We make construction toys in our own moulding shop and sell them to schools and toy shops. We need a kit for a programmable crab robot that a child builds, and that scuttles sideways while its four legs move.

1. Volume is 10,000 kits a year, at a middle price. Pieces should serve in the range's other builds too.
2. A child of eight builds it and takes it apart by hand. Electronic units may come closed.
3. Building pieces fit the standard brick system: 8 mm pitch, 4.85 mm pin holes, 4.8 mm cross-axle holes. Our toolroom holds 0.02 mm on small features.
4. Built, in any pose: at most 260 mm wide, 140 mm deep, 140 mm high and 400 g.
5. It travels sideways both ways on tables and hard floors at 0.15 m/s or more. Steering isn't needed.
6. It doesn't tip on a 15° slope, nor when a finger presses a button on its controller card with 3 N.
7. The drive is a separate unit for any build: 7.4 V nominal, 125 rpm free, 0.1 N m lasting, 0.29 N m at stall. A blocked drive must do no harm.
8. The controller is a micro:bit V2 card, plugged in by the child. The control unit also takes four motor leads and eight sensor leads, with four-contact modular plugs 7.7 mm wide.
9. One charge gives four hours of classroom play with pauses. A USB-C charger refills it within two hours.
10. It notices a hand in front of its face without touch. Its claws stay where a child sets them.
11. It meets EN 71-1 and EN IEC 62115. One switch stops every drive, and nothing pushed into an opening reaches the battery.
12. We have presses, machining, printing and packing besides moulding. Suppliers bring circuit boards, cells, turned and sheet parts, springs, rubber, foam and extrusions.

The designer's answer:

**What the brief decides**

Three needs shape the robot: it stands on a 15° slope, it takes a 3 N push on a card high on its back, and it comes apart by hand. At the 400 g limit it weighs 3.9 N. If its tyres grip with a friction of 0.8, they push 3.1 N before they slip. I expect about 340 g.

**Legs that row, wheels that carry**

Legs that carry the body are the obvious choice. But a leg on a single crank is down for about half of each turn, so four legs put two feet on the floor on average, and a slow robot needs three. Six legs would do, but the brief wants four.

So wheels carry the crab and the legs row beside them. Each leg hangs on a crank pin 5.66 mm from its axle, and a link with 8 mm between pins guides it 40 mm further out. The toes stay 8 mm above the floor at their lowest. They look busy and carry nothing, which is the main compromise here.

The two main wheels, 37 mm across and 22 mm wide, sit on the crank axles 64 mm apart. The drive unit goes behind the frame, under the hub's tail, since the wheels fill the frame and the sensor needs the front. That pulls the weight to about 27 mm behind the frame's front, 45 mm up. The main treads end at 30 mm, so on two wheels the crab would tip back at atan(3/45), about 4°. A narrow third wheel behind the frame cures that.

**One motor, three wheels turning alike**

Without steering, one motor is enough, and gears keep the legs in step. A motor per side would add a second drive unit and could drift out of phase.

One gear straight between the cranks would hit the floor. Between two 24-tooth gears of module 1 at 64 mm, it would be 40 mm across its pitch circle, on an axle only 18.5 mm above the floor. Instead the axles zigzag on the grid, 16 mm across and 16 mm up, so every pair lies 22.63 mm apart. Two 20-tooth gears on the drive axle, one in front and one behind, turn the right crank; the rear one also turns a 24 in the middle. That turns a 20, and that the left crank. Both cranks and the middle axle turn the same way at the same speed, so the middle axle can carry the third wheel.

Speed is 125 × 20/24 = 104 rpm, times 116 mm of tread: 0.2 m/s unloaded. Slipping tyres need 3.1 N × 18.5 mm = 57 mN m, or 48 mN m at the motor before gear losses. It may give 100 mN m lastingly, so the floor alone can't stall it.

**The drive unit**

A bought 16,000 rpm can with 3.1 mN m of stall torque drives three stages of 10:32 and one of 10:39, 128:1 in all. That gives 125 rpm and 0.40 N m before losses. The stages must pass 73% of it to reach 0.29 N m.

The output spindle is hollow, so a cross axle can pass through, and a disc in front takes four pins. A magnet on the spindle lets the driver board read its angle. A resettable fuse and a thermistor beside the can end a stall.

At stall the drive gear's teeth carry 290/10.3 = 28 N, about 29 MPa on their 3 mm straight land. The crank axle fares worse: 0.35 N m gives roughly 42 MPa of shear, about acetal's yield. The fuse takes a moment to trip, and the brick system fixes the axle's section. So the driven axles are glass-filled nylon. In room air it bears some 100 MPa in tension, hence about 58 MPa in shear. Its wear on the ABS holes has to be tested.

**A frame on an 8 mm grid**

Two open frames surround the main wheels with 1.3 mm at each side of the tyre. Beams in front and behind, 32 mm apart, carry the axles. A 4.7 mm axle runs dry in a 4.85 mm hole, so there are no bushes. Beams whose holes alternate in direction let pins join the stack upward while axles cross it.

Rims, frames and all beams but two are ABS; those two, in PA6, grip the claw shafts by friction. The 24-tooth gears are acetal, for dry running, and the driven axles glass-filled nylon, for strength. Most pins and the 20-tooth gears are PA6, and the tyres TPE.

**Fits that a child's hand can work**

A pin's barrel slides in its hole, and its lips, 5.2 mm across, spring out behind. Each slit arm gives about 0.19 mm. I estimate some 20 N to push it in and 10 N to pull it out. Ribs 4.94 mm across add friction where a joint must hold.

A tight fit all along a cross hole would be too stiff for a child, and a slight one would be lost as a nylon gear swells in room air and its hole grows. So the hole's flanks guide and carry the torque, at 1.85 mm round an arm of 1.81 mm, and small pads 1.74 mm apart grip. These hundredths rely on the toolroom's 0.02 mm; tools that hold 0.1 mm would leave some joints loose.

**Hub, battery and face**

The hub measures 60 × 80 × 44 mm and is pinned onto the frame and the motor. Twelve jacks stand along its front and sides, and the card plugs in on top. Two lithium cells, 0.55 Ah, lie in a bay walled up to the main board, so a stick in a pin hole can't touch them. The shell is flame-retardant ABS. The slide switch cuts the rail that feeds all motor ports.

An ultrasonic pair looks forward, because its reading depends less on a hand's colour than infrared does. It doesn't look where the crab is going, so it can't prevent a sideways bump.

Each lead is a flat four-core cable: one from the sensor to the hub's last right port, one from the motor to a front port. Neither crosses a moving joint.

**Moulds that earn their keep**

Printed pieces wouldn't hold these fits, and 10,000 kits repay steel tools, so every building piece is injection moulded. Shared pieces keep the tools few. One bent beam makes four legs and four claw beams, 80,000 a year. One friction pin serves 30 places, 300,000 a year. Flat beams part at mid-thickness, and slides form the crosswise holes. Bought parts include the controller card, motor can, cells, connectors, switches, transducers, magnet, gear pins and screws.

**Building and mending**

Hub and motor arrive closed with screws. The child pins the frames and yokes, adds the long beams, drops in the wheels and pushes the crank axles through. Then come the upper beams, gears, third wheel, links and legs. The motor slides on from behind, the hub presses down, and claws, eyes, sensor, leads and card finish it. It comes apart in the reverse order; hub and motor open with a screwdriver.

**Check against the brief**

1. Volume and reuse: met; every building piece but the tyres mounts on the standard pins or axles. Price: not costed; tools and bought parts have to be priced before release.
2. Building by hand: to be tested, above all the pin forces.
3. Brick system: met, with 8 mm pitch, 4.85 mm pin holes and 4.8 mm cross holes.
4. Size: met, at most 233 mm wide and 127 mm high with the claws at their worst, and 126 mm deep, against 260, 140 and 140 mm. Mass: about 340 g by estimate, to be weighed.
5. Speed: 0.2 m/s unloaded; to be tested on the floor.
6. Slope: met on the estimated weight, 20° forward and 25° back. Card button: it lies 8 mm outside the line from a main wheel's tread to the third wheel's, and the weight 21.5 mm inside, so 3.3 × 21.5/8 = 9 N tips it. Met.
7. Drive: 125 rpm is the sum without the gears' drag; if a test shows less, the can or the ratio must change. Both torques and stall protection are to be tested. No harm when blocked isn't shown: the crank axle's 42 of about 58 MPa leaves out the sharp inner corners of its cross, where a factor of 1.4 uses up the margin. They need a radius. The drive unit's last pinion, under 290/9.75 = 30 N, has to be worked out; both are to be tested with the stall protection.
8. Card: met, by the edge socket in the hub. Ports: the hub has all twelve, 7.9 mm wide for 7.7 mm plugs, but on the crab the eye stalks' angle beams stand 0.9 mm in front of the outer two motor ports. No plug gets in there, so the stalks must move.
9. Four hours allows 0.55/4 = 0.14 A on average; to be tested, and steady hard driving won't reach it. Charging at 0.54 A takes about 80 minutes by estimate; to be tested.
10. Hand sensing and claw grip: to be tested.
11. Switch: met, it cuts the rail of all four motor ports. Closed battery bay: met, its walls end 0.3 mm under the main board. Both standards: to be tested. The open gears can pinch a finger with up to 28 N; a guard isn't in the model yet and has to be designed.
12. Moulding and packing suit the shop, and boards, cells and foam its suppliers: met. The motor can, magnet and transducers still need a source.

design.py (build123d, millimetres) builds the pieces and their assembly, and ends with product, the parts list, where each made piece names the folder of its shop programs. Its other words: bodies: what moves as one, the first standing still; joins: how the copies of a body hold; joints: a tree, each at 0 in the pose drawn; loops: pins that close a linkage; couples: gears, screws, belts and cables; rolls: how it runs on the floor; cables: drawn only; order: each copy with the way it comes from, and how far; show: about six seconds of the product at work; along: threaded on before the wire is fixed; yearly: how many are made in a year; spec: the ratings, loads, sizes and flows of such a product; drives: what moves each axis. Part 1 of 3:

FILE: design.py
"""Buildable crab robot: a frame of snap-together beams, one geared motor, three driven wheels, four rowing legs, a hub and a sonar."""
import math
from functools import cache

from build123d import *


# ---- The building system
PITCH = 8
BEAM_W, BEAM_T = 7.4, 7.8  # across and along the pin holes
HOLE_D, HOLE_L, SINK_D = 4.85, 6.2, 6.2  # standard brick pin hole: bore at its waist, length between the counterbores, counterbore
CROSSWISE_SINK_D = 6  # keeps 0.9 of wall over a crosswise hole
CROSS_SPAN, CROSS_ARM, CROSS_LAND = 4.8, 1.8, 5  # standard brick cross hole
CROSS_PLAY, GRIP_GAP = 0.05, 1.74  # its flanks only guide the axle; two pairs of pads grip it, also in nylon that has swollen
GRIP_AT, GRIP_W, GRIP_LAND, GRIP_L = 1.65, 0.6, 0.6, 2.2  # a pad: from the axis, width, length at its top and at its foot
DRAFT = 0.7
CORE_DRAFT = 1
NOTCH = [(-1.25, 2.65), (0, 0.6), (1.25, 2.65)]  # three-cornered pocket between two holes
NOTCH_DEPTH = 5.5
RELIEF = [(2, 0.6), (3.3, 0.6), (2.7, 2.65), (5.1, 2.65), (4.3, 0.6)]  # half of the opening that lets a beam's cross hole spring
POCKET_W, RING_R, BARREL_R, WEB_T = 4.8, 4.05, 3.6, 3.6  # coring round a crosswise hole
GROOVE = (6.6, 0.4)  # length and depth; shallow enough to leave 0.9 of wall
PIP_D, PIP_TOP = 2, 3.8  # the gate's pad on a barrel
BEND_RUN, BEND_STEP, BEND_TOE = 6, 2, 2  # double-bent beam, in pitches: long run, diagonal each way, short run
FRAME_HOLES, FRAME_CORNER_R = (7, 5), 4
YOKE_SPAN, YOKE_RISE = 4, 3  # pitches

FRICTION_D, SMOOTH_D, PIN_BORE = 4.8, 4.65, 3  # both barrels slide in a pin hole
COLLAR_D, COLLAR_L = 5.75, 1.6
COLLAR_FLAT = 2.45  # from the axis; it leaves room for the gate's vestige
LIP_D, LIP_FROM, LIP_RAMP, LIP_LAND, PIN_END, PIN_TIP_D = 5.2, 7, 0.4, 0.1, 7.9, 4.6  # the lip's back slopes, so that a hand pulls the pin out
CROWN_W = 2  # lips and ribs stand only on the crown of each arm
RIB_D, RIB_FROM, RIB_RAMP = 4.94, 3.5, 0.8  # a friction pin grips by a rib on each arm
SLIT_W, SLIT_L = 1.2, 6.2  # each arm bends 0.19 of its 0.6 and strains 1.7% as the lips pass a hole
MIDDLE_SLOT_L, MIDDLE_RIB_L = 6.2, 3  # they let the long pin's middle spring
AXLE_SPAN, AXLE_ARM, AXLE_LEAD = 4.7, CROSS_ARM + 0.01, 0.5  # a hub slides on with 10 to 40 N
AXLE_HEAD_T = 0.8  # it lies in a counterbore

PRESSURE_ANGLE = 20
# module, teeth, profile shift, backlash
CRANK_GEAR, DRIVE_GEAR, EYE_GEAR = (1, 24, 0.05, 0.12), (1, 20, 0.5, 0.12), (1, 16, 0.1, 0.3)
TOOTH_W, GEAR_WEB, GEAR_RIM_R, GEAR_HUB_D = 3.8, 1.6, 9.4, 6.9
CRANK_THROW = PITCH / 2 * math.sqrt(2)
BEVEL_LAND, BEVEL_SCALE, BEVEL_FACE_R = 3, 0.76, 7.6
EYE_RIM_R, EYE_WEB, EYE_HUB_D = 6.1, 2.4, 8.2
PULLEY_D, PULLEY_T, PULLEY_GROOVE, PULLEY_RECESS_R = 24, 3.9, 0.8, 11
PULLEY_SLOT = (10, 1)  # it lets the cross hole spring
TYRE_D = 37
TYRE_W, TYRE_SHOULDER, TYRE_STRETCH = 22, 0.8, 0.7
RIM_D, RIM_W, RIM_WALL, RIM_HUB_L, RIDGE_H, RIDGE_W = 31, 20, 1.5, 15.6, 0.8, 2.4
TAIL_TYRE_W, TAIL_RIM_W = 7, 6.4

# ---- The crab, in pitches: column, layer from the front, level from the belly
BELLY = TYRE_D / 2 - 1.5 * PITCH
FRONT, REAR = 0, 4  # layers of the frame's long beams
CRANK_COLUMN, CRANK_LEVEL = 4, 1
DRIVE_COLUMN, DRIVE_LEVEL = 2, 3
GEAR_LAYER, TAIL_LAYER = REAR + 1, REAR + 2  # the train to the left crank, and the wheel on its middle axle
PIVOT_COLUMN, PIVOT_LEVEL = 8, 4
CLAW_COLUMN, CLAW_LEVEL = 6, 6
STALK_COLUMN, HUB_LEVEL, EYE_LEVEL = 2, 5, 13
KNEE_HOLE = 5  # of the leg; all four ride on their link's middle hole: on the end hole, a toe would dig into the floor once a turn
CRANK_ANGLE = {1: 92, -1: 257}  # right, left
CLAW_ANGLE = {1: 0, -1: 90}
CLAW_SPREAD = 60

# ---- Hub, from the middle of its underside
HUB_W, HUB_L, HUB_H, HUB_CORNER_R, HUB_EDGE_R = 60, 80, 44, 4, 1.8
WALL, SHELL_DRAFT = 1.6, 1
SEAM_Z, LID_FRONT_Z, DECK_Z = 12.5, 40, 30.8
RAMP_Y, STEP_Y, RAMP_R = (-15, -8.5), 3, 5
PORT_PITCH, PORT_PLAY, PORT_RECESS = 13, 0.2, 0.8
FRONT_HOLES_X = [PITCH * i for i in range(-2, 3)]
SIDE_HOLE_Y, SIDE_SLOTS_Y, SIDE_SLOT = 28, (-16, 0, 16), (3, 2.4, 8.5)
FOOT_HOLES = [(s * 8, -28) for s in (-1, 1)] + [(s * 24, y) for s in (-1, 1) for y in (-20, -12, -4, 4, 12, 20)]
BOARD_T = 1.6
MAIN_BOARD, MAIN_Z = (56, 76), SEAM_Z - BOARD_T
TOP_BOARD, TOP_Y, TOP_Z = (55, 29), -13.5, 31.6
POSTS, POST_D = [(s * 10.5, -21.5) for s in (-1, 1)], 7.4
REAR_BOSSES = [(s * 14.7, 34) for s in (-1, 1)]
CORNER_PEG_D, CORNER_PEG_H = 4.6, 1.6
SCREW_D, SCREW_L, SCREW_HEAD_D, SCREW_HEAD_H = 2.2, 8, 4.2, 1.8
PILOT_D, CLEAR_D, HEAD_ROOM_D, BOSS_D, SEAT_T = 1.8, 2.4, 4.8, 4.6, 1.6
LAMPS, LAMP_PITCH, LAMP_D = (-19.9, -19), 2.7, 1.5
GUIDE = (12, 2.4, 3.4)
SWITCH_AT, SWITCH_TRAVEL = (18.5, -23.4), 2
SWITCH_BODY, SWITCH_LEVER = (8.6, 4.4, 4.4), (2, 1.5, 4)
SWITCH_PINS_X, SWITCH_PEGS_X, SWITCH_PEG_HOLE_D = (-2, 0, 2), (-4.1, 4.1), 1.3
KNOB_D, KNOB_H, KNOB_RECESS = 8.5, 4.2, 1.2
SLIDER = (13.2, 11, 1)  # the knob's plate, which the lid traps
BUTTONS, CAP_W, CAP_H, ARROW_DEPTH = [(x, 28.5) for x in (-22, -7.3, 7.3, 22)], 7.6, 2, 0.3
CAP_FLANGE_W, CAP_FLANGE_T = 9.2, 1
TACT_W, TACT_BODY_H, TACT_H, TACT_D, TACT_PADS, TACT_TRAVEL = 6, 3.5, 9.5, 3.5, (8, 4.5), 0.3
USB_NOTCH, USB_SHELL, USB_MOUTH, USB_TONGUE = (9.6, 3.6), (8.94, 7.35, 3.2), (8.34, 2.56), (6.7, 0.7)  # USB-C receptacle
USB_Y, USB_LEGS, USB_LEG_SLOT = 35.8, [(s * 4.32, y) for s in (-1, 1) for y in (-3, 0.8)], (0.6, 1.2)
USB_NOSE = 3.95  # the mouth lies 0.25 under the hub's skin, so a plug goes fully home
PACK, PACK_Y, PAD, PAD_T, PAD_CORNER_R = (31, 47, 8), 6.3, (29, 44), 0.5, 2  # two 403045 cells and their protection board
BAY, BAY_Y, BAY_WALL, BAY_TOP = (31.5, 52), 4.05, 1.3, 10.6  # the closed bay of the pack and its lead
PACK_WINDOW_AT, PACK_WINDOW, PACK_PLUG_AT = (-2.5, -21.5), (8.6, 5.5), (-7, -13.5)  # the plug passes through the main board
PACK_SOCKET, PACK_PLUG, PACK_KEY = (9.9, 5, 6.6), (7.8, 3.4, 6.8), (2.6, 1.1)  # JST PH, three ways: the plug is 7.8 x 4.5 over its key
STACK_AT, STACK_PITCH, STACK_PIN, STACK_HOLE_D, STACK_SOCKET_H = (8, -13), 2.54, 0.64, 1, 8.5
STACK_NETS = ("LAMP4", "LAMP1", "LAMP3", "LAMP2", "SOUND", "POWER_ON", "SCL", "SDA", "GND", "+3V3")
CARD, CARD_Y, CARD_Z, CARD_DEPTH = (52, 42), -4.5, 37.7, 5.6  # BBC micro:bit, its edge connector and how deep that sits
CARD_BUTTON_X, CARD_BUTTON_Y, CARD_BUTTON_H = 20.2, 22, 4.7
EDGE_SOCKET = (54.6, 10, 7)

# 4P4C modular jack and plug
JACK_W, JACK_L, JACK_H = 10.8, 13, 15
MOUTH_W, MOUTH_Z, MOUTH_DEPTH = 7.9, (2.4, 10.4), 10.5
JACK_PINS, JACK_PEGS = [(-1.9, 9), (-0.63, 11.5), (0.63, 9), (1.9, 11.5)], [(-3, 5), (3, 5)]
LEAD_HOLE_D, PEG_HOLE_D = 0.9, 1.8
PLUG_L, PLUG_PLAY, CONTACT_PITCH = 14.5, 0.1, 1.02

# ---- Sonar, from the middle between its two pins: X right, Y up, Z forward
SONAR_W, SONAR_H, SONAR_DROP, SONAR_NECK_W, SONAR_NECK_R, SONAR_TAB_TOP = 52, 23, 30.5, 11, 4.5, 4
CAN_D, CAN_H, CAN_MOUTH_D, CAN_SPACING = 16, 12, 13, 27.5
CAN_PIN_SPACING, CAN_HOLE_D = 10, 1.2
MOUNT_W, MOUNT_Y, MOUNT_T, MOUNT_R, MOUNT_EYE_D = 24, (-9.5, 5.5), 12.4, 3.5, 3
SONAR_Z, SONAR_JACK_Y = 5.5, 3

# ---- Motor, from the middle of its output shaft
CASE_R, CASE_WALL, CAP_T = 11.9, 1.3, 3.4
CASE_L, CASE_W, CASE_SHOULDER_X = 64, 30.4, -12.4
NOSE_FRONT, NOSE_REAR = 7.1, 11.5  # the front leaves a pin's whole length behind the disc's face
DISC_T, DISC_POCKET, DISC_POCKET_R = (BEAM_T + HOLE_L) / 2, (6.6, 3.4, 5.4), 7.2  # a pin's lips spring out behind the disc
HUB_LUG, FRAME_LUG, LUG_W, LUG_WALL = (-40, -19.5), (-48, -27.5, 8), 8, 1.2  # the middles of their pin holes
LUG_CORE_AT, LUG_CORE_D = (-43.2, -16), 1.5  # coring between the lugs
CASE_SCREWS, CASE_BOSS_D, SPIGOT_H = [(-16.4, -11.6), (-32, 3.2), (-55, -11.2)], 6.7, 0.8
MOTOR_PINION, CLUSTER_WHEEL, OUTPUT_GEAR = (0.5, 10, 0.3, 0.06), (0.5, 32, -0.3, 0.06), (0.5, 39, -0.3, 0.06)
WHEEL_W, PINION_W, STAGE_STEP, FIRST_STAGE_Y, GATE_AT = 3, 5, 4.5, -12.5, 2.6
GEAR_PIN_D, GEAR_PIN_L, PEDESTAL = 1.5, 12, (3.6, 2.8)
SPINDLE_D, SPINDLE_FLATS, SPINDLE_END_L, SPINDLE_GATE_R = 7.2, 6.5, 3.4, 2.3
JOURNAL_D, JOURNAL_PLAY, RETAINER_D, RETAINER_T = 9.2, 0.2, 10.4, 1  # the necks of disc and cap run in the case walls, their flanges behind them
KNURL_D, KNURL_RIBS, PINION_BORE = 1.04, 8, 0.95
MAGNET_D, MAGNET_T, MAGNET_Y = 12, 2.5, 4.5
CAN_MOTOR, CAN_MOTOR_Y, ROTOR_D, ROTOR_L = (10, 12, 20), -9, 1, 4  # N30 can: over the flats, diameter, length
DRIVER_X, DRIVER_H, DRIVER_Y, DRIVER_T = (-62.4, -4.6), 20, 7.7, 1
WIRE_X, TERMINAL_SPACING = -36.8, 8.6  # the can's two wires
MOTOR_Y = 71.5

LOW = (Align.CENTER, Align.CENTER, Align.MIN)
HIGH = (Align.CENTER, Align.CENTER, Align.MAX)


def polar(r, angle):
    return r * math.cos(math.radians(angle)), r * math.sin(math.radians(angle))


def slope(height, angle=DRAFT):
    return height * math.tan(math.radians(angle))


def centres(first, second):
    return first[0] * (first[1] + second[1]) / 2


LAST_X = -centres(MOTOR_PINION, OUTPUT_GEAR)
STAGE_X = [LAST_X - n * centres(MOTOR_PINION, CLUSTER_WHEEL) for n in (2, 1, 0)]
STAGE_Y = [FIRST_STAGE_Y + n * STAGE_STEP for n in range(3)]
FRONT_SHOULDER, REAR_SHOULDER = (nose - CASE_WALL - JOURNAL_PLAY - RETAINER_T for nose in (NOSE_FRONT, NOSE_REAR))  # of the spindle
DISC_NECK, CAP_NECK = CASE_W / 2 - DISC_T - FRONT_SHOULDER - RETAINER_T, CASE_W / 2 - CAP_T - REAR_SHOULDER - RETAINER_T
ROTOR_X = STAGE_X[0] - centres(MOTOR_PINION, CLUSTER_WHEEL)
PORT_ROW = [(n - 1.5) * PORT_PITCH for n in range(4)]
# x, y, turn of each jack's mouth: four motor ports at the front, then four sensor ports on each side
PORTS = [(x, PORT_RECESS - HUB_L / 2, 0) for x in PORT_ROW] + [(s * (HUB_W / 2 - PORT_RECESS), y, s * 90) for s in (1, -1) for y in PORT_ROW]
LAMP_SPOTS = [(LAMPS[0] + x / PORT_PITCH * LAMP_PITCH, LAMPS[1]) for x in PORT_ROW]
KNOB_AT = (SWITCH_AT[0] - SWITCH_TRAVEL / 2, SWITCH_AT[1], LID_FRONT_Z - KNOB_RECESS)  # switched off
CORNER_PEGS = [(s * (HUB_W / 2 - HUB_CORNER_R), HUB_L / 2 - HUB_CORNER_R) for s in (-1, 1)]
DRIVER_JACK_X = PORT_RECESS - CASE_L


# ================================================================ Shared features

def drafted(outline, thickness):
    """A plate that narrows both ways from its parting plane."""
    with BuildPart() as plate:
        extrude(outline, amount=thickness / 2, taper=DRAFT)
        mirror(about=Plane.XY)
    return plate.part


def turned(points, axis=Axis.Z):
    """A solid of revolution from (radius, height) points; about X they are (x, radius)."""
    with BuildPart() as solid:
        with BuildSketch(Plane.XZ if axis == Axis.Z else Plane.XY):
            with BuildLine():
                Polyline(*points, close=True)
            make_face()
        revolve(axis=axis)
    return solid.part


def post(diameter, height, draft=DRAFT):
    """A round boss or core pin that narrows as it rises from z = 0."""
    return turned([(0, 0), (diameter / 2, 0), (diameter / 2 - slope(height, draft), height), (0, height)])


def block(length, width, height, draft=DRAFT, corner=0):
    """A rib or pocket that narrows as it rises from z = 0."""
    with BuildPart() as solid:
        with BuildSketch():
            RectangleRounded(length, width, corner) if corner else Rectangle(length, width)
        extrude(amount=height, taper=draft)
    return solid.part


@cache
def pin_hole(sink_d=SINK_D, draft=DRAFT):
    """The standard pin hole along Z, with a counterbore at each end."""
    bore, sink, half = HOLE_D / 2, sink_d / 2, HOLE_L / 2
    side = [(0, PITCH / 2), (sink, PITCH / 2), (sink - slope(PITCH / 2 - half, CORE_DRAFT), half), (bore + slope(half, draft), half)]
    return turned([*side, *[(bore, 0)] * (draft > 0), *[(r, -z) for r, z in side[::-1]]])


def cross(span, arm):
    with BuildSketch() as section:
        Rectangle(span, arm)
        Rectangle(arm, span)
    return section.sketch


@cache
def cross_hole(length=PITCH):
    """The standard cross hole along Z: it guides over its middle, grips by ramped pads at its waist and widens toward its mouths."""
    arm = CROSS_ARM + CROSS_PLAY
    pad = [(GRIP_GAP / 2, 0), (arm / 2, 0), (arm / 2, GRIP_L / 2), (GRIP_GAP / 2, GRIP_LAND / 2)]
    with BuildPart() as hole:
        extrude(cross(CROSS_SPAN, arm), amount=CROSS_LAND / 2)
        with BuildSketch(Plane.XZ.offset(GRIP_AT), Plane.XZ.offset(-GRIP_AT)):
            Polygon(*pad, align=None)
            mirror(about=Plane.YZ)
        extrude(amount=GRIP_W / 2, both=True, mode=Mode.SUBTRACT)
        flare = 2 * slope((length - CROSS_LAND) / 2)
        with BuildSketch(Plane.XY.offset(length / 2).reverse()):
            add(cross(CROSS_SPAN + flare, arm + flare))
        extrude(amount=(length - CROSS_LAND) / 2, taper=DRAFT)
        mirror(about=Plane.XY)
    return hole.part


@cache
def notch_pair():
    """Two pockets between neighbouring holes on the X axis: one from each face, on opposite sides."""
    with BuildPart() as pockets:
        for face in (Plane.XY, Plane.XY.rotated((180, 0, 0))):
            with BuildSketch(face.offset(BEAM_T / 2).reverse()):
                with BuildLine():
                    Polyline(*[(x, -y) for x, y in NOTCH], close=True)
                make_face()
            extrude(amount=NOTCH_DEPTH, taper=DRAFT)
    return pockets.part


@cache
def cross_relief():
    """The opening through a beam that carries on a cross hole's arm along +X and spreads to both sides."""
    with BuildPart() as opening:
        with BuildSketch(Plane.XY.offset(BEAM_T / 2)):
            Polygon(*[(x, -y) for x, y in RELIEF], *RELIEF[::-1], align=None)
        extrude(amount=-BEAM_T / 2, taper=DRAFT)
        mirror(about=Plane.XY)
    return opening.part


@cache
def barrel_pockets():
    """Coring from both faces round a hole that crosses the beam along Y."""
    with BuildPart() as pockets:
        with Locations(Location((0, 0, BEAM_T / 2), (180, 0, 0))):
            add(block(1.5 * PITCH, POCKET_W, (BEAM_T - WEB_T) / 2))
        with Locations((-PITCH, 0), (PITCH, 0)):
            add(post(2 * RING_R + 2 * slope(BEAM_T / 2), BEAM_T / 2), mode=Mode.SUBTRACT)
        mirror(about=Plane.XY)
        Cylinder(BARREL_R, PITCH, rotation=(90, 0, 0), mode=Mode.SUBTRACT)
    return pockets.part


def groove(length, width):
    """A slot along Z through a beam, drawn half from each face."""
    flare = 2 * slope(PITCH / 2)
    with BuildPart() as slot:
        with Locations(*[Location((0, 0, s * PITCH / 2), (90 + 90 * s, 0, 0)) for s in (-1, 1)]):
            add(block(length + flare, width + flare, PITCH / 2))
    return slot.part


def beam_outline(corners):
    """The outline round a run of holes through the given corners."""
    with BuildSketch() as outline:
        for (x0, y0), (x1, y1) in zip(corners, corners[1:]):
            with Locations(((x0 + x1) / 2, (y0 + y1) / 2)):
                SlotCenterToCenter(math.hypot(x1 - x0, y1 - y0), BEAM_W, rotation=math.degrees(math.atan2(y1 - y0, x1 - x0)))
    return outline.sketch


def plain_beam(along, up=1, hole_draft=DRAFT):
    """A beam with so many holes along X and, if it is an angle, along Y from the first."""
    corners = [((along - 1) * PITCH, 0), (0, 0)] + [(0, (up - 1) * PITCH)] * (up > 1)
    with BuildPart() as beam:
        add(drafted(beam_outline(corners), BEAM_T))
        with Locations(*[(n * PITCH, 0) for n in range(along)], *[(0, n * PITCH) for n in range(1, up)]):
            add(pin_hole(draft=hole_draft), mode=Mode.SUBTRACT)
        with Locations(*[Location(((n + 0.5) * PITCH, 0, 0), 180 * n) for n in range(along - 1)],
                       *[Location((0, (n + 0.5) * PITCH, 0), 90 + 180 * n) for n in range(up - 1)]):
            add(notch_pair(), mode=Mode.SUBTRACT)
    return beam.part


def crosswise_spots(count):
    """X of the holes that run along Y in a cross-holed beam."""
    return [n * PITCH for n in range(-(count // 2), count // 2 + 1) if n % 2]


def cross_holed_beam(count, grooved=False):
    """A beam along X whose holes run along Z and Y in turn; the middle one runs along Z. Grooved, its sides step in at each crosswise hole."""
    end = count // 2 * PITCH
    crosswise = crosswise_spots(count)
    with BuildPart() as beam:
        if end in crosswise:
            add(drafted(Face.make_rect(2 * end + PITCH, BEAM_W), BEAM_T))
            with BuildSketch(Plane.XZ):
                SlotCenterToCenter(2 * end, BEAM_T)
            extrude(amount=BEAM_W, both=True, mode=Mode.INTERSECT)
        else:
            add(drafted(beam_outline([(-end, 0), (end, 0)]), BEAM_T))
        with Locations(*[(x, 0) for x in crosswise if abs(x) < end]):
            add(barrel_pockets(), mode=Mode.SUBTRACT)
        with Locations(*[(x, 0) for x in range(-end, end + 1, PITCH) if x not in crosswise]):
            add(pin_hole(), mode=Mode.SUBTRACT)
        with Locations(*[Location((x, 0, 0), (90, 0, 0)) for x in crosswise]):
            add(pin_hole(CROSSWISE_SINK_D, draft=0), mode=Mode.SUBTRACT)
        if grooved:
            with Locations(*[(x, s * BEAM_W / 2) for x in crosswise for s in (-1, 1)]):
                add(groove(GROOVE[0], 2 * GROOVE[1]), mode=Mode.SUBTRACT)
    return beam.part


def gear_outline(module, teeth, shift, backlash, addendum=0.95):
    """Involute teeth, the first on the X axis."""
    alpha = math.radians(PRESSURE_ANGLE)
    pitch_r = module * teeth / 2
    base_r, tip_r, root_r = pitch_r * math.cos(alpha), pitch_r + module * (addendum + shift), pitch_r - module * (1.25 - shift)
    at_base = (module * (math.pi / 2 + 2 * shift * math.tan(alpha)) - backlash) / (2 * pitch_r) + math.tan(alpha) - alpha

    def half(r):
        roll = math.acos(min(1, base_r / r))
        return math.degrees(at_base - math.tan(roll) + roll)

    start_r = max(base_r, root_r)
    flank = (start_r, 0.55 * start_r + 0.45 * tip_r, tip_r)
    with BuildLine() as tooth:
        for side in (-1, 1):
            ThreePointArc(*[polar(r, side * half(r)) for r in flank])
            if root_r < start_r:
                Line(polar(root_r, side * half(root_r)), polar(start_r, side * half(start_r)))
        Line(polar(tip_r, -half(tip_r)), polar(tip_r, half(tip_r)))
        Line(polar(root_r, half(root_r)), polar(root_r, 360 / teeth - half(root_r)))
    with BuildSketch() as outline:
        add(Face(Wire([Rot(0, 0, 360 * n / teeth) * edge for n in range(teeth) for edge in tooth.edges()])))
    return outline.sketch


def crown(profile):
    """A lip or rib from (x, radius) points, on the two sides of a pin that spring."""
    with BuildPart() as strip:
        add(turned([(profile[0][0], 0), *profile, (profile[-1][0], 0)], Axis.X))
        Box(6 * PITCH, PITCH, CROWN_W, mode=Mode.INTERSECT)
    return strip.part


def pin_end(diameter, extra=0):
    """The slit, lipped half of a pin along +X; extra lengthens it by a pitch, which is slotted."""
    r, start, lip, end, rib = diameter / 2, COLLAR_L / 2, LIP_FROM + extra, PIN_END + extra, RIB_FROM + extra
    with BuildPart() as half:
        add(turned([(start, 0), (start, r), (lip + LIP_RAMP, r), (end, PIN_TIP_D / 2), (end, 0)], Axis.X))
        add(crown([(lip, r), (lip + LIP_RAMP, LIP_D / 2), (lip + LIP_RAMP + LIP_LAND, LIP_D / 2), (end, PIN_TIP_D / 2)]))
        if diameter == FRICTION_D:
            add(crown([(rib, r), (rib + RIB_RAMP, RIB_D / 2), (lip + LIP_RAMP, RIB_D / 2)]))
        if extra:
            first, last = (extra - MIDDLE_RIB_L) / 2, (extra + MIDDLE_RIB_L) / 2
            add(crown([(first, r), (first + RIB_RAMP, RIB_D / 2), (last - RIB_RAMP, RIB_D / 2), (last, r)]))
            with Locations((extra / 2 + 0.2, 0, 0)):
                Box(MIDDLE_SLOT_L, SLIT_W, PITCH, mode=Mode.SUBTRACT)
        with Locations((end, 0, 0)):
            Box(2 * SLIT_L, SLIT_W, PITCH, mode=Mode.SUBTRACT)
    return half.part


def pin_core(tip, length):
    """The bore of a pin, entering at x = tip toward x = tip - length."""
    return turned([(tip, 0), (tip, PIN_BORE / 2), (tip - length, PIN_BORE / 2 - slope(abs(length))), (tip - length, 0)], Axis.X)


def snap_pin(diameter, extra=0):
    with BuildPart() as pin:
        Cylinder(COLLAR_D / 2, COLLAR_L, rotation=(0, 90, 0))
        split(bisect_by=Plane.XZ.offset(-COLLAR_FLAT))
        add(pin_end(diameter, extra=extra))
        add(pin_end(diameter), rotation=(0, 0, 180))
        add(pin_core(PIN_END + extra, PIN_END + extra / 2), mode=Mode.SUBTRACT)
        add(pin_core(-PIN_END, -PIN_END - extra / 2), mode=Mode.SUBTRACT)
    return pin.part


def cross_shaft(start, end):
    """A cross axle along X, with a lead-in at each end."""
    r = AXLE_SPAN / 2
    with BuildPart() as shaft:
        with BuildSketch(Plane.YZ.offset(start)):
            add(cross(PITCH, AXLE_ARM))
        extrude(amount=end - start)
        add(turned([(start, 0), (start, r - AXLE_LEAD), (start + AXLE_LEAD, r), (end - AXLE_LEAD, r), (end, r - AXLE_LEAD), (end, 0)], Axis.X), mode=Mode.INTERSECT)
    return shaft.part


def axle_pin(diameter, pitches=1):
    """A pin along +X and a cross axle along -X; the collar lies on the pin's side."""
    with BuildPart() as pin:
        with Locations((COLLAR_L / 4 - 0.05, 0, 0)):
            Cylinder(COLLAR_D / 2, COLLAR_L / 2 + 0.1, rotation=(0, 90, 0))
        add(pin_end(diameter))
        add(cross_shaft(0.1 - pitches * PITCH, COLLAR_L / 2))
        add(pin_core(PIN_END, PIN_END - COLLAR_L), mode=Mode.SUBTRACT)
    return pin.part


# ================================================================ Beams

def make_beam_3():
    return plain_beam(3)


def make_friction_beam():
    """Nylon, because ABS won't leave a straight core pin: its bore grips the claw's shaft along its length."""
    return plain_beam(3, hole_draft=0)


def make_beam_15():
    return plain_beam(15)


def make_angle_beam_3x5():
    return plain_beam(5, 3)


def make_angle_beam_2x3():
    return plain_beam(2, 3)


def make_cross_beam_9():
    with BuildPart() as beam:
        add(cross_holed_beam(9, grooved=True))
        with Locations((PITCH, 0, PIP_TOP)):
            Cylinder(PIP_D / 2, PIP_TOP - BARREL_R + 0.4, align=HIGH)
    return beam.part


def make_cross_beam_13():
    return cross_holed_beam(13)


def make_cross_beam_15():
    return cross_holed_beam(15)


def make_bent_beam():
    """Leg and claw: a cross hole at each end, two bends of 45 degrees, a slot in the diagonal."""
    knee = (BEND_RUN * PITCH, 0)
    ankle = (knee[0] + BEND_STEP * PITCH, -BEND_STEP * PITCH)
    toe = (ankle[0], ankle[1] - BEND_TOE * PITCH)
    diagonal = Location(((knee[0] + ankle[0]) / 2, ankle[1] / 2, 0), -45)
    slot = math.dist(knee, ankle) - 2 * PITCH
    ends = [Location((0, 0, 0)), Location((*toe, 0), 90)]
    with BuildPart() as beam:
        add(drafted(beam_outline([(0, 0), knee, ankle, toe]), BEAM_T))
        with Locations(*[(n * PITCH, 0) for n in range(1, BEND_RUN + 1)], ankle, (toe[0], toe[1] + PITCH)):
            add(pin_hole(), mode=Mode.SUBTRACT)
        with BuildSketch(Plane(diagonal).offset(-HOLE_L / 2), Plane(diagonal).offset(HOLE_L / 2).reverse()):
            SlotCenterToCenter(slot, HOLE_D + 0.1)
        extrude(amount=HOLE_L / 2, taper=DRAFT, mode=Mode.SUBTRACT)
        with BuildSketch(Plane(diagonal).offset(HOLE_L / 2), Plane(diagonal).offset(-HOLE_L / 2 - 1)):
            SlotCenterToCenter(slot, SINK_D)
        extrude(amount=1, mode=Mode.SUBTRACT)
        with Locations(*[Location(((n + 0.5) * PITCH, 0, 0), 180 * (n + 1)) for n in range(1, BEND_RUN)],
                       diagonal * Location((-(slot + PITCH) / 2, 0, 0)), diagonal * Location(((slot + PITCH) / 2, 0, 0), 180),
                       Location((ankle[0], ankle[1] - PITCH / 2, 0), 90)):
            add(notch_pair(), mode=Mode.SUBTRACT)
        with Locations(*ends):
            add(cross_hole(), mode=Mode.SUBTRACT)
            add(cross_relief(), mode=Mode.SUBTRACT)
    return beam.part


def frame_side_holes():
    """x, y and the turn of each hole through the open frame's sides; turned by 0 it faces -Y."""
    nx, ny = (n // 2 for n in FRAME_HOLES)
    return ([(i * PITCH, s * ny * PITCH, 90 + 90 * s) for s in (-1, 1) for i in range(1 - nx, nx, 2)]
            + [(s * nx * PITCH, j * PITCH, 90 * s) for s in (-1, 1) for j in range(1 - ny, ny, 2)])


@cache
def inward_hole():
    """A pin hole along Y whose inner counterbore, at +Y, is a groove that the mould's halves can draw."""
    with BuildPart() as hole:
        Cylinder(HOLE_D / 2, PITCH, rotation=(90, 0, 0))
        with Locations((0, -(PITCH + HOLE_L) / 4, 0)):
            Cylinder(CROSSWISE_SINK_D / 2, (PITCH - HOLE_L) / 2, rotation=(90, 0, 0))
        with Locations((0, HOLE_L / 2 + 0.6, 0)):
            add(groove(CROSSWISE_SINK_D, 1.2))
    return hole.part


def make_open_frame():
    nx, ny = (n // 2 for n in FRAME_HOLES)
    upright = [(i * PITCH, s * ny * PITCH) for s in (-1, 1) for i in range(-nx, nx + 1, 2)] + [(s * nx * PITCH, 0) for s in (-1, 1)]
    with BuildPart() as frame:
        with BuildSketch(mode=Mode.PRIVATE) as outline:
            RectangleRounded(2 * nx * PITCH + BEAM_W, 2 * ny * PITCH + BEAM_W, FRAME_CORNER_R)
        add(drafted(outline.sketch, BEAM_T))
        with BuildSketch(Plane.XY.offset(-BEAM_T / 2), Plane.XY.offset(BEAM_T / 2).reverse()):
            RectangleRounded(2 * nx * PITCH - BEAM_W + 2 * slope(BEAM_T / 2), 2 * ny * PITCH - BEAM_W + 2 * slope(BEAM_T / 2), 0.6)
        extrude(amount=BEAM_T / 2, taper=DRAFT, mode=Mode.SUBTRACT)
        with Locations(*upright):
            add(pin_hole(), mode=Mode.SUBTRACT)
        with Locations(*[Location((x, y, 0), turn) for x, y, turn in frame_side_holes()]):
            add(inward_hole(), mode=Mode.SUBTRACT)
    return frame.part


def yoke_holes():
    """The yoke's crosswise holes: those of the foot, then those of the posts, as in frame_side_holes."""
    return [(s * PITCH, 0, 0) for s in (-1, 1)], [(s * YOKE_SPAN / 2 * PITCH, k * PITCH, 90 * s) for s in (-1, 1) for k in range(1, YOKE_RISE + 1, 2)]


def make_link_yoke():
    """A U whose two posts carry the links' pivots."""
    side, top = YOKE_SPAN / 2 * PITCH, YOKE_RISE * PITCH
    foot_holes, post_holes = yoke_holes()
    with BuildPart() as yoke:
        add(drafted(beam_outline([(-side, top + PITCH / 2), (-side, 0), (side, 0), (side, top + PITCH / 2)]), BEAM_T))
        with BuildSketch(Plane.YZ):  # the posts end round their top holes
            with Locations((top / 2 - PITCH, 0)):
                SlotCenterToCenter(top + 2 * PITCH, BEAM_T)
        extrude(amount=2 * side, both=True, mode=Mode.INTERSECT)
        with Locations(*[Location((x, y, 0), turn) for x, y, turn in foot_holes + post_holes if y < top]):
            add(barrel_pockets(), mode=Mode.SUBTRACT)
        with Locations((0, 0), *[(s * side, k * PITCH) for s in (-1, 1) for k in range(0, YOKE_RISE, 2)]):
            add(pin_hole(), mode=Mode.SUBTRACT)
        with Locations(*[Location((x, y, 0), (90, 0, 0)) for x, y, _ in foot_holes]):
            add(pin_hole(CROSSWISE_SINK_D, draft=0), mode=Mode.SUBTRACT)
        with Locations(*[Location((x, y, 0), turn) for x, y, turn in post_holes]):  # grooves for the inner counterbores
            add(inward_hole(), mode=Mode.SUBTRACT)
    return yoke.part


# ================================================================ Pins and axles

def make_friction_pin():
    return snap_pin(FRICTION_D)


def make_smooth_pin():
    return snap_pin(SMOOTH_D)


def make_long_pin():
    return snap_pin(FRICTION_D, extra=PITCH)


def make_smooth_axle_pin():
    return axle_pin(SMOOTH_D)


def make_friction_axle_pin():
    return axle_pin(FRICTION_D)


def make_claw_shaft():
    return axle_pin(FRICTION_D, pitches=4)  # its rear end is a friction pin


def make_holed_pin():
    """Two pins in line with a pin hole across their middle."""
    with BuildPart() as pin:
        with BuildSketch(mode=Mode.PRIVATE) as ring:
            Circle(BEAM_W / 2)
        add(drafted(ring.sketch, BEAM_T))
        Cylinder(COLLAR_D / 2, PITCH + COLLAR_L, rotation=(0, 90, 0))
        with Locations(Location((PITCH / 2, 0, 0)), Location((-PITCH / 2, 0, 0), 180)):
            add(pin_end(FRICTION_D))
            add(pin_core(PIN_END, PIN_END), mode=Mode.SUBTRACT)
        add(pin_hole(draft=0), mode=Mode.SUBTRACT)
    return pin.part


def make_crank_axle():
    return cross_shaft(0.1 - 3.5 * PITCH, 3.5 * PITCH - 0.1)


def make_drive_axle():
    return cross_shaft(0.1 - 6 * PITCH, 6 * PITCH - 0.1)


def make_idler_axle():
    """Its head keeps it from moving back, and the gear on its other end from moving forward."""
    with BuildPart() as axle:
        add(cross_shaft(0, (TAIL_LAYER + 1) * PITCH - 0.1))
        with Locations((AXLE_HEAD_T / 2, 0, 0)):
            Cylinder(COLLAR_D / 2, AXLE_HEAD_T, rotation=(0, 90, 0))
    return axle.part


# ================================================================ Gears and wheels

def make_crank_gear():
    with BuildPart() as gear:
        extrude(gear_outline(*CRANK_GEAR), amount=TOOTH_W / 2, both=True)
        with Locations((0, 0, (GEAR_WEB + TOOTH_W) / 2), (0, 0, -(GEAR_WEB + TOOTH_W) / 2)):
            Cylinder(GEAR_RIM_R, TOOTH_W, mode=Mode.SUBTRACT)
        add(drafted(Face(Wire.make_circle(GEAR_HUB_D / 2)), BEAM_T))
        with PolarLocations(CRANK_THROW, 4, 45):
            Cylinder(GEAR_HUB_D / 2 - 0.05, HOLE_L)
            add(pin_hole(draft=0), mode=Mode.SUBTRACT)
        add(cross_hole(), mode=Mode.SUBTRACT)
    return gear.part


def make_drive_gear():
    """Double bevel: spur teeth in the middle that run in toward each face."""
    teeth = gear_outline(*DRIVE_GEAR)
    with BuildPart() as gear:
        extrude(teeth, amount=BEVEL_LAND / 2)
        with BuildSketch(Plane.XY.offset(BEVEL_LAND / 2)):
            add(teeth)
        with BuildSketch(Plane.XY.offset(BEAM_T / 2)):
            add(teeth)
            scale(by=BEVEL_SCALE)
        loft(ruled=True)
        with BuildSketch(Plane.XY.offset(BEAM_T / 2)):  # four lens-shaped pockets between the spokes
            with PolarLocations(BEVEL_FACE_R, 4, 45):
                Circle(BEVEL_FACE_R - GEAR_HUB_D / 2)
            Circle(BEVEL_FACE_R - 1.2, mode=Mode.INTERSECT)
        extrude(amount=(GEAR_WEB + 0.4 - BEAM_T) / 2, mode=Mode.SUBTRACT)
        mirror(about=Plane.XY)
        add(cross_hole(), mode=Mode.SUBTRACT)
    return gear.part


def make_eye_gear():
    with BuildPart() as gear:
        extrude(gear_outline(*EYE_GEAR, addendum=0.75), amount=TOOTH_W / 2, both=True)
        with Locations((0, 0, (EYE_WEB + TOOTH_W) / 2), (0, 0, -(EYE_WEB + TOOTH_W) / 2)):
            Cylinder(EYE_RIM_R, TOOTH_W, mode=Mode.SUBTRACT)
        add(drafted(Face(Wire.make_circle(EYE_HUB_D / 2)), BEAM_T))
        add(pin_hole(draft=0), mode=Mode.SUBTRACT)
    return gear.part


def make_pulley():
    r, half, web = PULLEY_D / 2, PULLEY_T / 2, PULLEY_T / 2 - 0.3
    side = [(GEAR_HUB_D / 2, half), (GEAR_HUB_D / 2 + 0.3, web), (PULLEY_RECESS_R - 0.3, web), (PULLEY_RECESS_R, half), (r, half), (r, 1), (r - PULLEY_GROOVE, 0.3)]
    with BuildPart() as pulley:
        add(turned([(0, half), *side, *[(x, -z) for x, z in side[::-1]], (0, -half)]))
        with PolarLocations(PITCH, 6):
            Hole(HOLE_D / 2)
            with Locations((0, 0, half), (0, 0, -half)):
                Cylinder(SINK_D / 2, BEAM_T - HOLE_L, mode=Mode.SUBTRACT)
        add(cross_hole(), mode=Mode.SUBTRACT)
        with BuildSketch():
            SlotOverall(*PULLEY_SLOT, rotation=90)
        extrude(amount=half, both=True, mode=Mode.SUBTRACT)
    return pulley.part


def rim_of(width, hub_length):
    r, half, hub = RIM_D / 2, width / 2, GEAR_HUB_D / 2
    side = [(hub, hub_length / 2), (hub + slope(hub_length / 2, CORE_DRAFT), RIM_WALL / 2), (r - RIM_WALL - slope(half, CORE_DRAFT), RIM_WALL / 2), (r - RIM_WALL, half),
            (r - slope(half - RIDGE_W / 2), half), (r, RIDGE_W / 2), (r + RIDGE_H - slope(RIDGE_H, 3), RIDGE_W / 2 - RIDGE_H / 2)]
    with BuildPart() as rim:
        add(turned([(0, hub_length / 2), *side, (r + RIDGE_H, 0), *[(x, -z) for x, z in side[::-1]], (0, -hub_length / 2)]))
        with PolarLocations(PITCH + 0.6, 6):
            Hole(HOLE_D / 2)
        add(cross_hole(hub_length), mode=Mode.SUBTRACT)
    return rim.part


def tyre_of(width):
    seat, half = (RIM_D - TYRE_STRETCH) / 2, width / 2
    side = [(seat + RIDGE_H, RIDGE_W / 2 - RIDGE_H / 2), (seat, RIDGE_W / 2 + 0.1), (seat - slope(half - RIDGE_W / 2), half), (TYRE_D / 2, half)]
    with BuildPart() as tyre:
        add(turned([*side, *[(x, -z) for x, z in side[::-1]]]))
        fillet([e for e in tyre.edges().filter_by(GeomType.CIRCLE) if e.radius > TYRE_D / 2 - 0.1], TYRE_SHOULDER)
    return tyre.part


def make_wheel_rim():
    return rim_of(RIM_W, RIM_HUB_L)


def make_tyre():
    return tyre_of(TYRE_W)


def make_tail_rim():
    return rim_of(TAIL_RIM_W, BEAM_T)


def make_tail_tyre():
    return tyre_of(TAIL_TYRE_W)


# ================================================================ Hub

def lid_body(inset=0):
    """The lid's skin from the seam up, or the same set in by so much."""
    front, top, deck, step = LID_FRONT_Z - inset, HUB_H - inset, DECK_Z - inset, STEP_Y - inset
    foot, crest = (y + inset * 0.3 for y in RAMP_Y)
    with BuildPart() as lid:
        with BuildSketch(Plane.XY.offset(SEAM_Z)):
            RectangleRounded(HUB_W - 2 * inset, HUB_L - 2 * inset, HUB_CORNER_R - inset)
        extrude(amount=HUB_H, taper=DRAFT)
        with BuildSketch(Plane.YZ) as side:
            Polygon((-HUB_L, 0), (HUB_L, 0), (HUB_L, deck), (step + slope(top - deck, SHELL_DRAFT), deck), (step, top), (crest, top), (foot, front), (-HUB_L, front), align=None)
            fillet([v for v in side.vertices() if foot - 0.1 < v.X < crest + 0.1], RAMP_R)
        extrude(amount=HUB_W, both=True, mode=Mode.INTERSECT)
        rim = [e for e in lid.edges() if e.bounding_box().min.Z > deck - 0.1 and e.bounding_box().size.Z < top - deck - 1
               and (abs(e.center().X) > HUB_W / 4 or abs(e.center().Y) > HUB_L / 3)]
        fillet(rim, max(HUB_EDGE_R - inset, 0.5))
    return lid.part


def lid_windows(reach):
    """The ports' windows and the USB notch, open toward the seam."""
    with BuildPart() as windows:
        for x, y, turn in PORTS:
            with Locations(Location((x, y, SEAM_Z), turn)):
                add(block(JACK_W + 2 * PORT_PLAY + 2 * slope(JACK_H), reach, JACK_H + PORT_PLAY))
        with Locations((0, HUB_L / 2 - PORT_RECESS, SEAM_Z)):
            add(block(USB_NOTCH[0], reach, USB_NOTCH[1]))
    return windows.part


def make_hub_lid():
    with BuildPart() as lid:
        add(lid_body())
        add(lid_body(WALL), mode=Mode.SUBTRACT)
        add(lid_windows(2 * WALL), mode=Mode.SUBTRACT)
        with BuildSketch(Plane.XY.offset(LID_FRONT_Z - KNOB_RECESS + 0.2)):  # room for the knob's plate
            with Locations(SWITCH_AT):
                RectangleRounded(SLIDER[0] + SWITCH_TRAVEL + 0.8, SLIDER[1] + 0.8, KNOB_D / 2)
        extrude(amount=-WALL, mode=Mode.SUBTRACT)
        for spots, foot, roof in ((POSTS, TOP_Z + BOARD_T, LID_FRONT_Z), (REAR_BOSSES, SEAM_Z, DECK_Z)):  # screw bosses
            with Locations(*[Location((x, y, roof - WALL / 2), (180, 0, 0)) for x, y in spots]):
                add(post(BOSS_D + 2 * slope(roof - foot), roof - WALL / 2 - foot))
            with Locations(*[(x, y, foot) for x, y in spots]):
                add(post(PILOT_D, roof - foot - WALL + 0.2), mode=Mode.SUBTRACT)
        with Locations((0, STEP_Y, CARD_Z)):  # the micro:bit's slot
            Box(CARD[0] + 0.8, 3 * WALL, BOARD_T + 0.8, mode=Mode.SUBTRACT)
        with BuildSketch(Plane.XY.offset(LID_FRONT_Z)):
            with Locations(SWITCH_AT):
                SlotCenterToCenter(SWITCH_TRAVEL + 0.4, KNOB_D + 0.5)
            with Locations(*LAMP_SPOTS):
                Circle(LAMP_D / 2)
        extrude(amount=-WALL, mode=Mode.SUBTRACT)
        with BuildSketch(Plane.XY.offset(DECK_Z)):
            with Locations(*BUTTONS):
                RectangleRounded(CAP_W + 0.6, CAP_W + 0.6, 1.8)
        extrude(amount=-WALL, mode=Mode.SUBTRACT)
    return lid.part


def base_holes():
    """Where the level pin holes enter the base: x, y, turn; turned by 0 it faces -Y."""
    return [(x, -HUB_L / 2, 0) for x in FRONT_HOLES_X] + [(s * HUB_W / 2, t * SIDE_HOLE_Y, 90 * s) for s in (-1, 1) for t in (-1, 1)]


def side_slots():
    return [(s * (HUB_W - SIDE_SLOT[1]) / 2, y) for s in (-1, 1) for y in SIDE_SLOTS_Y]


def base_body(inset=0):
    """The base's skin from the seam down, or the same set in by so much."""
    with BuildPart() as base:
        with BuildSketch(Plane.XY.offset(SEAM_Z).reverse()):
            RectangleRounded(HUB_W - 2 * inset, HUB_L - 2 * inset, HUB_CORNER_R - inset)
        extrude(amount=SEAM_Z - inset, taper=DRAFT)
    return base.part


def bay_wall():
    """It runs all round the pack and up to the main board, so that nothing pushed through a pin hole reaches the cells."""
    height = BAY_TOP - WALL / 2
    with BuildPart() as wall:
        with Locations((0, BAY_Y, WALL / 2)):
            add(block(BAY[0] + 2 * BAY_WALL, BAY[1] + 2 * BAY_WALL, height, corner=BAY_WALL + 0.5))
        with Locations(Location((0, BAY_Y, BAY_TOP), (180, 0, 0))):
            add(block(BAY[0] + 2 * slope(height), BAY[1] + 2 * slope(height), height, corner=0.6), mode=Mode.SUBTRACT)
    return wall.part


def make_hub_base():
    lip = (PITCH + HOLE_L) / 2  # a pin's lip springs out this far from the face
    with BuildPart() as base:
        add(base_body())
        add(base_body(WALL), mode=Mode.SUBTRACT)
        with Locations(*FOOT_HOLES):
            add(post(BEAM_W - 0.2, lip))
        with Locations(*[Location((x, y, 0), turn) * Location((0, lip / 2 + 0.4, WALL / 2)) for x, y, turn in base_holes()]):
            add(block(PITCH + 0.4, lip - 0.7, PITCH - 0.3 - WALL / 2))
        with Locations(*[Location((x, y, WALL - 0.5), turn) * Location((0, lip + 0.55, 0)) for x, y, turn in base_holes()]):  # room for the lips
            Box(SINK_D, 1.1, PITCH, align=LOW, mode=Mode.SUBTRACT)
        with Locations(*[(x - math.copysign(1, x), y, WALL / 2) for x, y in side_slots()]):  # they also carry the main board's edges
            add(block(SIDE_SLOT[1] + 0.6, SIDE_SLOT[0] + 2.6, MAIN_Z - WALL / 2))
        with Locations(*[(x + math.copysign(0.5, x), y) for x, y in side_slots()]):
            add(block(SIDE_SLOT[1] + 1, SIDE_SLOT[0], SIDE_SLOT[2]), mode=Mode.SUBTRACT)
        add(bay_wall())
        for spots, top in ((POSTS, TOP_Z), (REAR_BOSSES, MAIN_Z)):
            with Locations(*spots):
                add(post(POST_D, top))
                add(post(HEAD_ROOM_D + slope(top), top - SEAT_T), mode=Mode.SUBTRACT)
                Cylinder(CLEAR_D / 2, top, align=LOW, mode=Mode.SUBTRACT)
        with Locations(*[(x, y, WALL / 2) for x, y in CORNER_PEGS]):  # they enter the lid's rear corners
            add(post(CORNER_PEG_D + 0.8, SEAM_Z - WALL / 2))
            with Locations((0, 0, SEAM_Z - WALL / 2)):
                add(post(CORNER_PEG_D, CORNER_PEG_H, draft=5))
        with Locations(*[Location((x, y, SEAM_Z + CORNER_PEG_H), (180, 0, 0)) for x, y in CORNER_PEGS]):
            add(post(CORNER_PEG_D - 2.2, SEAM_Z + CORNER_PEG_H - WALL), mode=Mode.SUBTRACT)
        with Locations(*[(x, y + POST_D / 2, WALL / 2) for x, y in REAR_BOSSES]):  # webs to the rear wall
            add(block(2 * WALL + 0.8, WALL + 0.6, MAIN_Z - WALL / 2))
        with Locations(*[(x, y, PITCH / 2) for x, y in FOOT_HOLES]):
            add(pin_hole(), mode=Mode.SUBTRACT)
        with Locations(*[Location((x, y, PITCH / 2), turn) * Location((0, 0, 0), (-90, 0, 0)) for x, y, turn in base_holes()]):
            Cylinder(HOLE_D / 2, PITCH + 0.1, align=LOW, mode=Mode.SUBTRACT)
            Cylinder(SINK_D / 2, PITCH - HOLE_L, mode=Mode.SUBTRACT)
        with Locations(*[Location((x, y, 0), turn) for x, y, turn in base_holes() if turn]):  # on the sides, each counterbore runs out to the underside
            add(block(SINK_D + 0.2, PITCH - HOLE_L + 0.2, PITCH / 2), mode=Mode.SUBTRACT)
    return base.part

def make_switch_knob():
    """From the top of its plate, which closes the lid's slot and clears the screw boss beside it."""
    with BuildPart() as knob:
        add(post(KNOB_D, KNOB_H, draft=4))
        fillet(knob.edges().sort_by(Axis.Z)[-1], 1.6)
        with BuildSketch():
            RectangleRounded(*SLIDER[:2], KNOB_D / 2)
            with Locations((POSTS[1][0] - KNOB_AT[0], POSTS[1][1] - KNOB_AT[1])):
                Circle(BOSS_D / 2 + 0.45, mode=Mode.SUBTRACT)
        extrude(amount=-SLIDER[2])
        with Locations((0, 0, -SLIDER[2])):
            Box(SWITCH_LEVER[0] - 0.06, SWITCH_LEVER[1] - 0.06, SLIDER[2] + KNOB_H - 1.2, align=LOW, mode=Mode.SUBTRACT)
    return knob.part


def make_button_cap():
    """From the top of the switch's plunger: a tube that grips it, a flange under the lid, and a square head with an arrow."""
    top = DECK_Z + 0.2 - SEAM_Z - TACT_H
    with BuildPart() as cap:
        with Locations((0, 0, top - CAP_H)):
            add(block(CAP_W, CAP_W, CAP_H, corner=1.5))
        with BuildSketch(Plane.XY.offset(top - CAP_H)):
            RectangleRounded(CAP_FLANGE_W, CAP_FLANGE_W, 2.3)
        extrude(amount=-CAP_FLANGE_T)
        with Locations(Location((0, 0, top - CAP_H), (180, 0, 0))):
            add(post(TACT_D + 2.2, top - CAP_H + 2.5))
        with Locations((0, 0, -2.5)):
            Cylinder(TACT_D / 2 - 0.025, 2.5, align=LOW, mode=Mode.SUBTRACT)
        add(post(TACT_D - 0.6, top - 1.4), mode=Mode.SUBTRACT)
        with BuildSketch(Plane.XY.offset(top)):
            RegularPolygon(2, 3, rotation=90)
        extrude(amount=-ARROW_DEPTH, mode=Mode.SUBTRACT)
    return cap.part


def make_light_guide():
    """From the lid's underside: a bar over the four charge lamps, and a rod for each."""
    with BuildPart() as guide:
        add(block(*GUIDE), rotation=(180, 0, 0))
        with Locations(*[(x - LAMPS[0], 0) for x, _ in LAMP_SPOTS]):
            Cylinder(LAMP_D / 2 - 0.1, WALL, align=LOW)
    return guide.part


def jack_holes():
    with BuildSketch() as holes:
        with Locations(*JACK_PINS):
            Circle(LEAD_HOLE_D / 2)
        with Locations(*JACK_PEGS):
            Circle(PEG_HOLE_D / 2)
    return holes.sketch


def main_board_outline():
    with BuildSketch() as outline:
        RectangleRounded(*MAIN_BOARD, HUB_CORNER_R - WALL)
        with Locations(*[(x + math.copysign(2, x), y + 2) for x, y in CORNER_PEGS]):
            RectangleRounded(CORNER_PEG_D + 5.6, CORNER_PEG_D + 5.6, CORNER_PEG_D / 2, mode=Mode.SUBTRACT)
        with Locations(*POSTS):
            Circle(POST_D / 2 + 0.2, mode=Mode.SUBTRACT)
        with Locations((PACK_WINDOW_AT[0] - POST_D / 4, PACK_WINDOW_AT[1])):  # the window opens into the left post's hole
            RectangleRounded(PACK_WINDOW[0] + POST_D / 2, PACK_WINDOW[1], 1, mode=Mode.SUBTRACT)
    return outline.sketch


def make_main_board():
    with BuildPart() as board:
        with BuildSketch():
            add(main_board_outline())
            with Locations(*REAR_BOSSES):
                Circle(CLEAR_D / 2, mode=Mode.SUBTRACT)
            with Locations(*[Location((x, y, 0), turn) for x, y, turn in PORTS]):
                add(jack_holes(), mode=Mode.SUBTRACT)
            with Locations((0, USB_Y)), Locations(*USB_LEGS):
                SlotOverall(*USB_LEG_SLOT[::-1], rotation=90, mode=Mode.SUBTRACT)
        extrude(amount=BOARD_T)
    return board.part


def stack_spots():
    with BuildSketch():
        return [(p.position.X, p.position.Y) for p in GridLocations(STACK_PITCH, STACK_PITCH, 5, 2).local_locations]


def top_board_outline():
    with BuildSketch() as outline:
        with Locations((0, TOP_Y)):
            RectangleRounded(*TOP_BOARD, 2)
    return outline.sketch


def make_top_board():
    with BuildPart() as board:
        with BuildSketch():
            add(top_board_outline())
            with Locations(*POSTS):
                Circle(CLEAR_D / 2, mode=Mode.SUBTRACT)
            with Locations(STACK_AT), Locations(*stack_spots()):
                Circle(STACK_HOLE_D / 2, mode=Mode.SUBTRACT)
            with Locations(SWITCH_AT):
                for row, d in ((SWITCH_PINS_X, LEAD_HOLE_D), (SWITCH_PEGS_X, SWITCH_PEG_HOLE_D)):
                    with Locations(*[(x, 0) for x in row]):
                        Circle(d / 2, mode=Mode.SUBTRACT)
        extrude(amount=BOARD_T)
    return board.part


def make_pack_pad():
    with BuildPart() as pad:
        with BuildSketch():
            RectangleRounded(*PAD, PAD_CORNER_R)
        extrude(amount=PAD_T)
    return pad.part


# ================================================================ Sonar

def sonar_outline():
    neck = SONAR_H / 2 - SONAR_DROP + SONAR_NECK_R
    with BuildSketch() as outline:
        with Locations((0, -SONAR_DROP)):
            SlotOverall(SONAR_W, SONAR_H)
        with Locations((0, (SONAR_TAB_TOP - SONAR_DROP) / 2)):
            RectangleRounded(MOUNT_W - 0.6, SONAR_TAB_TOP + SONAR_DROP, MOUNT_R - 1)
        with Locations(*[(s * (SONAR_NECK_W / 2 + PITCH), neck) for s in (-1, 1)]):
            SlotOverall(2 * PITCH, 2 * SONAR_NECK_R, mode=Mode.SUBTRACT)
    return outline.sketch


def make_sonar_board():
    with BuildPart() as board:
        with BuildSketch():
            add(sonar_outline())
            with GridLocations(2 * PITCH, 0, 2, 1):
                Circle(HOLE_D / 2, mode=Mode.SUBTRACT)
            with Locations(Location((0, SONAR_JACK_Y, 0), 180)):
                add(jack_holes(), mode=Mode.SUBTRACT)
            with Locations((0, -SONAR_DROP)), GridLocations(CAN_SPACING, CAN_PIN_SPACING, 2, 2):
                Circle(CAN_HOLE_D / 2, mode=Mode.SUBTRACT)
        extrude(amount=BOARD_T)
    return board.part


def mount_room():
    """What one slide forms from below: the board's slot, the channel for the jack's tails, and the room for the pins' lips."""
    drop = SONAR_TAB_TOP + 0.1 - MOUNT_Y[0] + 1
    with BuildPart() as room:
        with BuildSketch(Plane.YZ):
            Polygon((SONAR_TAB_TOP + 0.1, SONAR_Z), (SONAR_TAB_TOP + 0.1, SONAR_Z + BOARD_T), (MOUNT_Y[0] - 1, SONAR_Z + BOARD_T + slope(drop)), (MOUNT_Y[0] - 1, SONAR_Z - slope(drop)), align=None)
        extrude(amount=MOUNT_W / 2 + 1, both=True)
        for width, z0, z1 in ((PITCH + 0.6, SONAR_Z - 2.2, SONAR_Z + 1), (MOUNT_W - 2.6, SONAR_Z + 1, MOUNT_T - 1.4)):
            with Locations(Location((0, MOUNT_Y[0] - 1, (z0 + z1) / 2), (-90, 0, 0))):
                add(block(width, z1 - z0, drop - 1, corner=0.8))
    return room.part


def make_sonar_mount():
    with BuildPart() as mount:
        with Locations((0, sum(MOUNT_Y) / 2, 0.1)):
            add(block(MOUNT_W, MOUNT_Y[1] - MOUNT_Y[0], MOUNT_T - 0.1, corner=MOUNT_R))
        fillet(mount.faces().sort_by(Axis.Z)[-1].edges(), 0.8)
        add(mount_room(), mode=Mode.SUBTRACT)
        with Locations(Location((0, MOUNT_Y[0] - 1, MOUNT_T), (-90, 0, 0))):  # the jack stands between the two ears
            add(block(JACK_W + 0.6, 4, SONAR_JACK_Y + 1.1 - MOUNT_Y[0]), mode=Mode.SUBTRACT)
        with Locations(Location((0, SONAR_TAB_TOP, MOUNT_T + 0.1), (180, 0, 0))):  # and the plug in front of the bridge
            add(block(JACK_W + 0.4, 4, MOUNT_T + 0.3 - SONAR_Z - BOARD_T - MOUTH_Z[0]), mode=Mode.SUBTRACT)
        with GridLocations(2 * PITCH, 0, 2, 1):
            add(post(HOLE_D + 2 * slope(SONAR_Z), SONAR_Z), mode=Mode.SUBTRACT)
            add(post(SINK_D, (PITCH - HOLE_L) / 2), mode=Mode.SUBTRACT)
            Cylinder(MOUNT_EYE_D / 2, MOUNT_T, align=LOW, mode=Mode.SUBTRACT)
        with Locations((0, MOUNT_Y[0] + 3.4, 0)):  # coring
            with GridLocations(2 * PITCH - 0.6, 0, 2, 1):
                add(block(4.4, 3.6, SONAR_Z - 1.6), mode=Mode.SUBTRACT)
    return mount.part


# ================================================================ Motor

def case_body(inset=0):
    """The upper half of the motor's skin, or the same set in by so much."""
    r = CASE_R - inset
    front, rear, wide, shoulder, tail = inset - NOSE_FRONT, NOSE_REAR - inset, CASE_W / 2 - inset, CASE_SHOULDER_X - inset, inset - CASE_L
    with BuildPart() as case:
        with BuildSketch() as plan:
            Polygon((tail, -wide), (shoulder, -wide), (shoulder, front), (2 * CASE_R, front), (2 * CASE_R, rear), (shoulder, rear), (shoulder, wide), (tail, wide), align=None)
            fillet([v for v in plan.vertices() if abs(v.Y) > wide - 0.1], 2 - inset)
        extrude(amount=2 * CASE_R, taper=DRAFT)
        with BuildSketch(Plane.XZ):
            with Locations((-CASE_L, 0)):
                SlotCenterToCenter(2 * CASE_L, 2 * r)
        extrude(amount=CASE_W, both=True, mode=Mode.INTERSECT)
    return case.part


def case_window():
    """The upper half of the opening for the jack."""
    with BuildPart() as window:
        with Locations((-CASE_L + CASE_WALL / 2, DRIVER_Y - JACK_H / 2, 0)):
            add(block(2 * CASE_WALL, JACK_H + 2 * PORT_PLAY + 0.5, JACK_W / 2 + PORT_PLAY, draft=3))
    return window.part
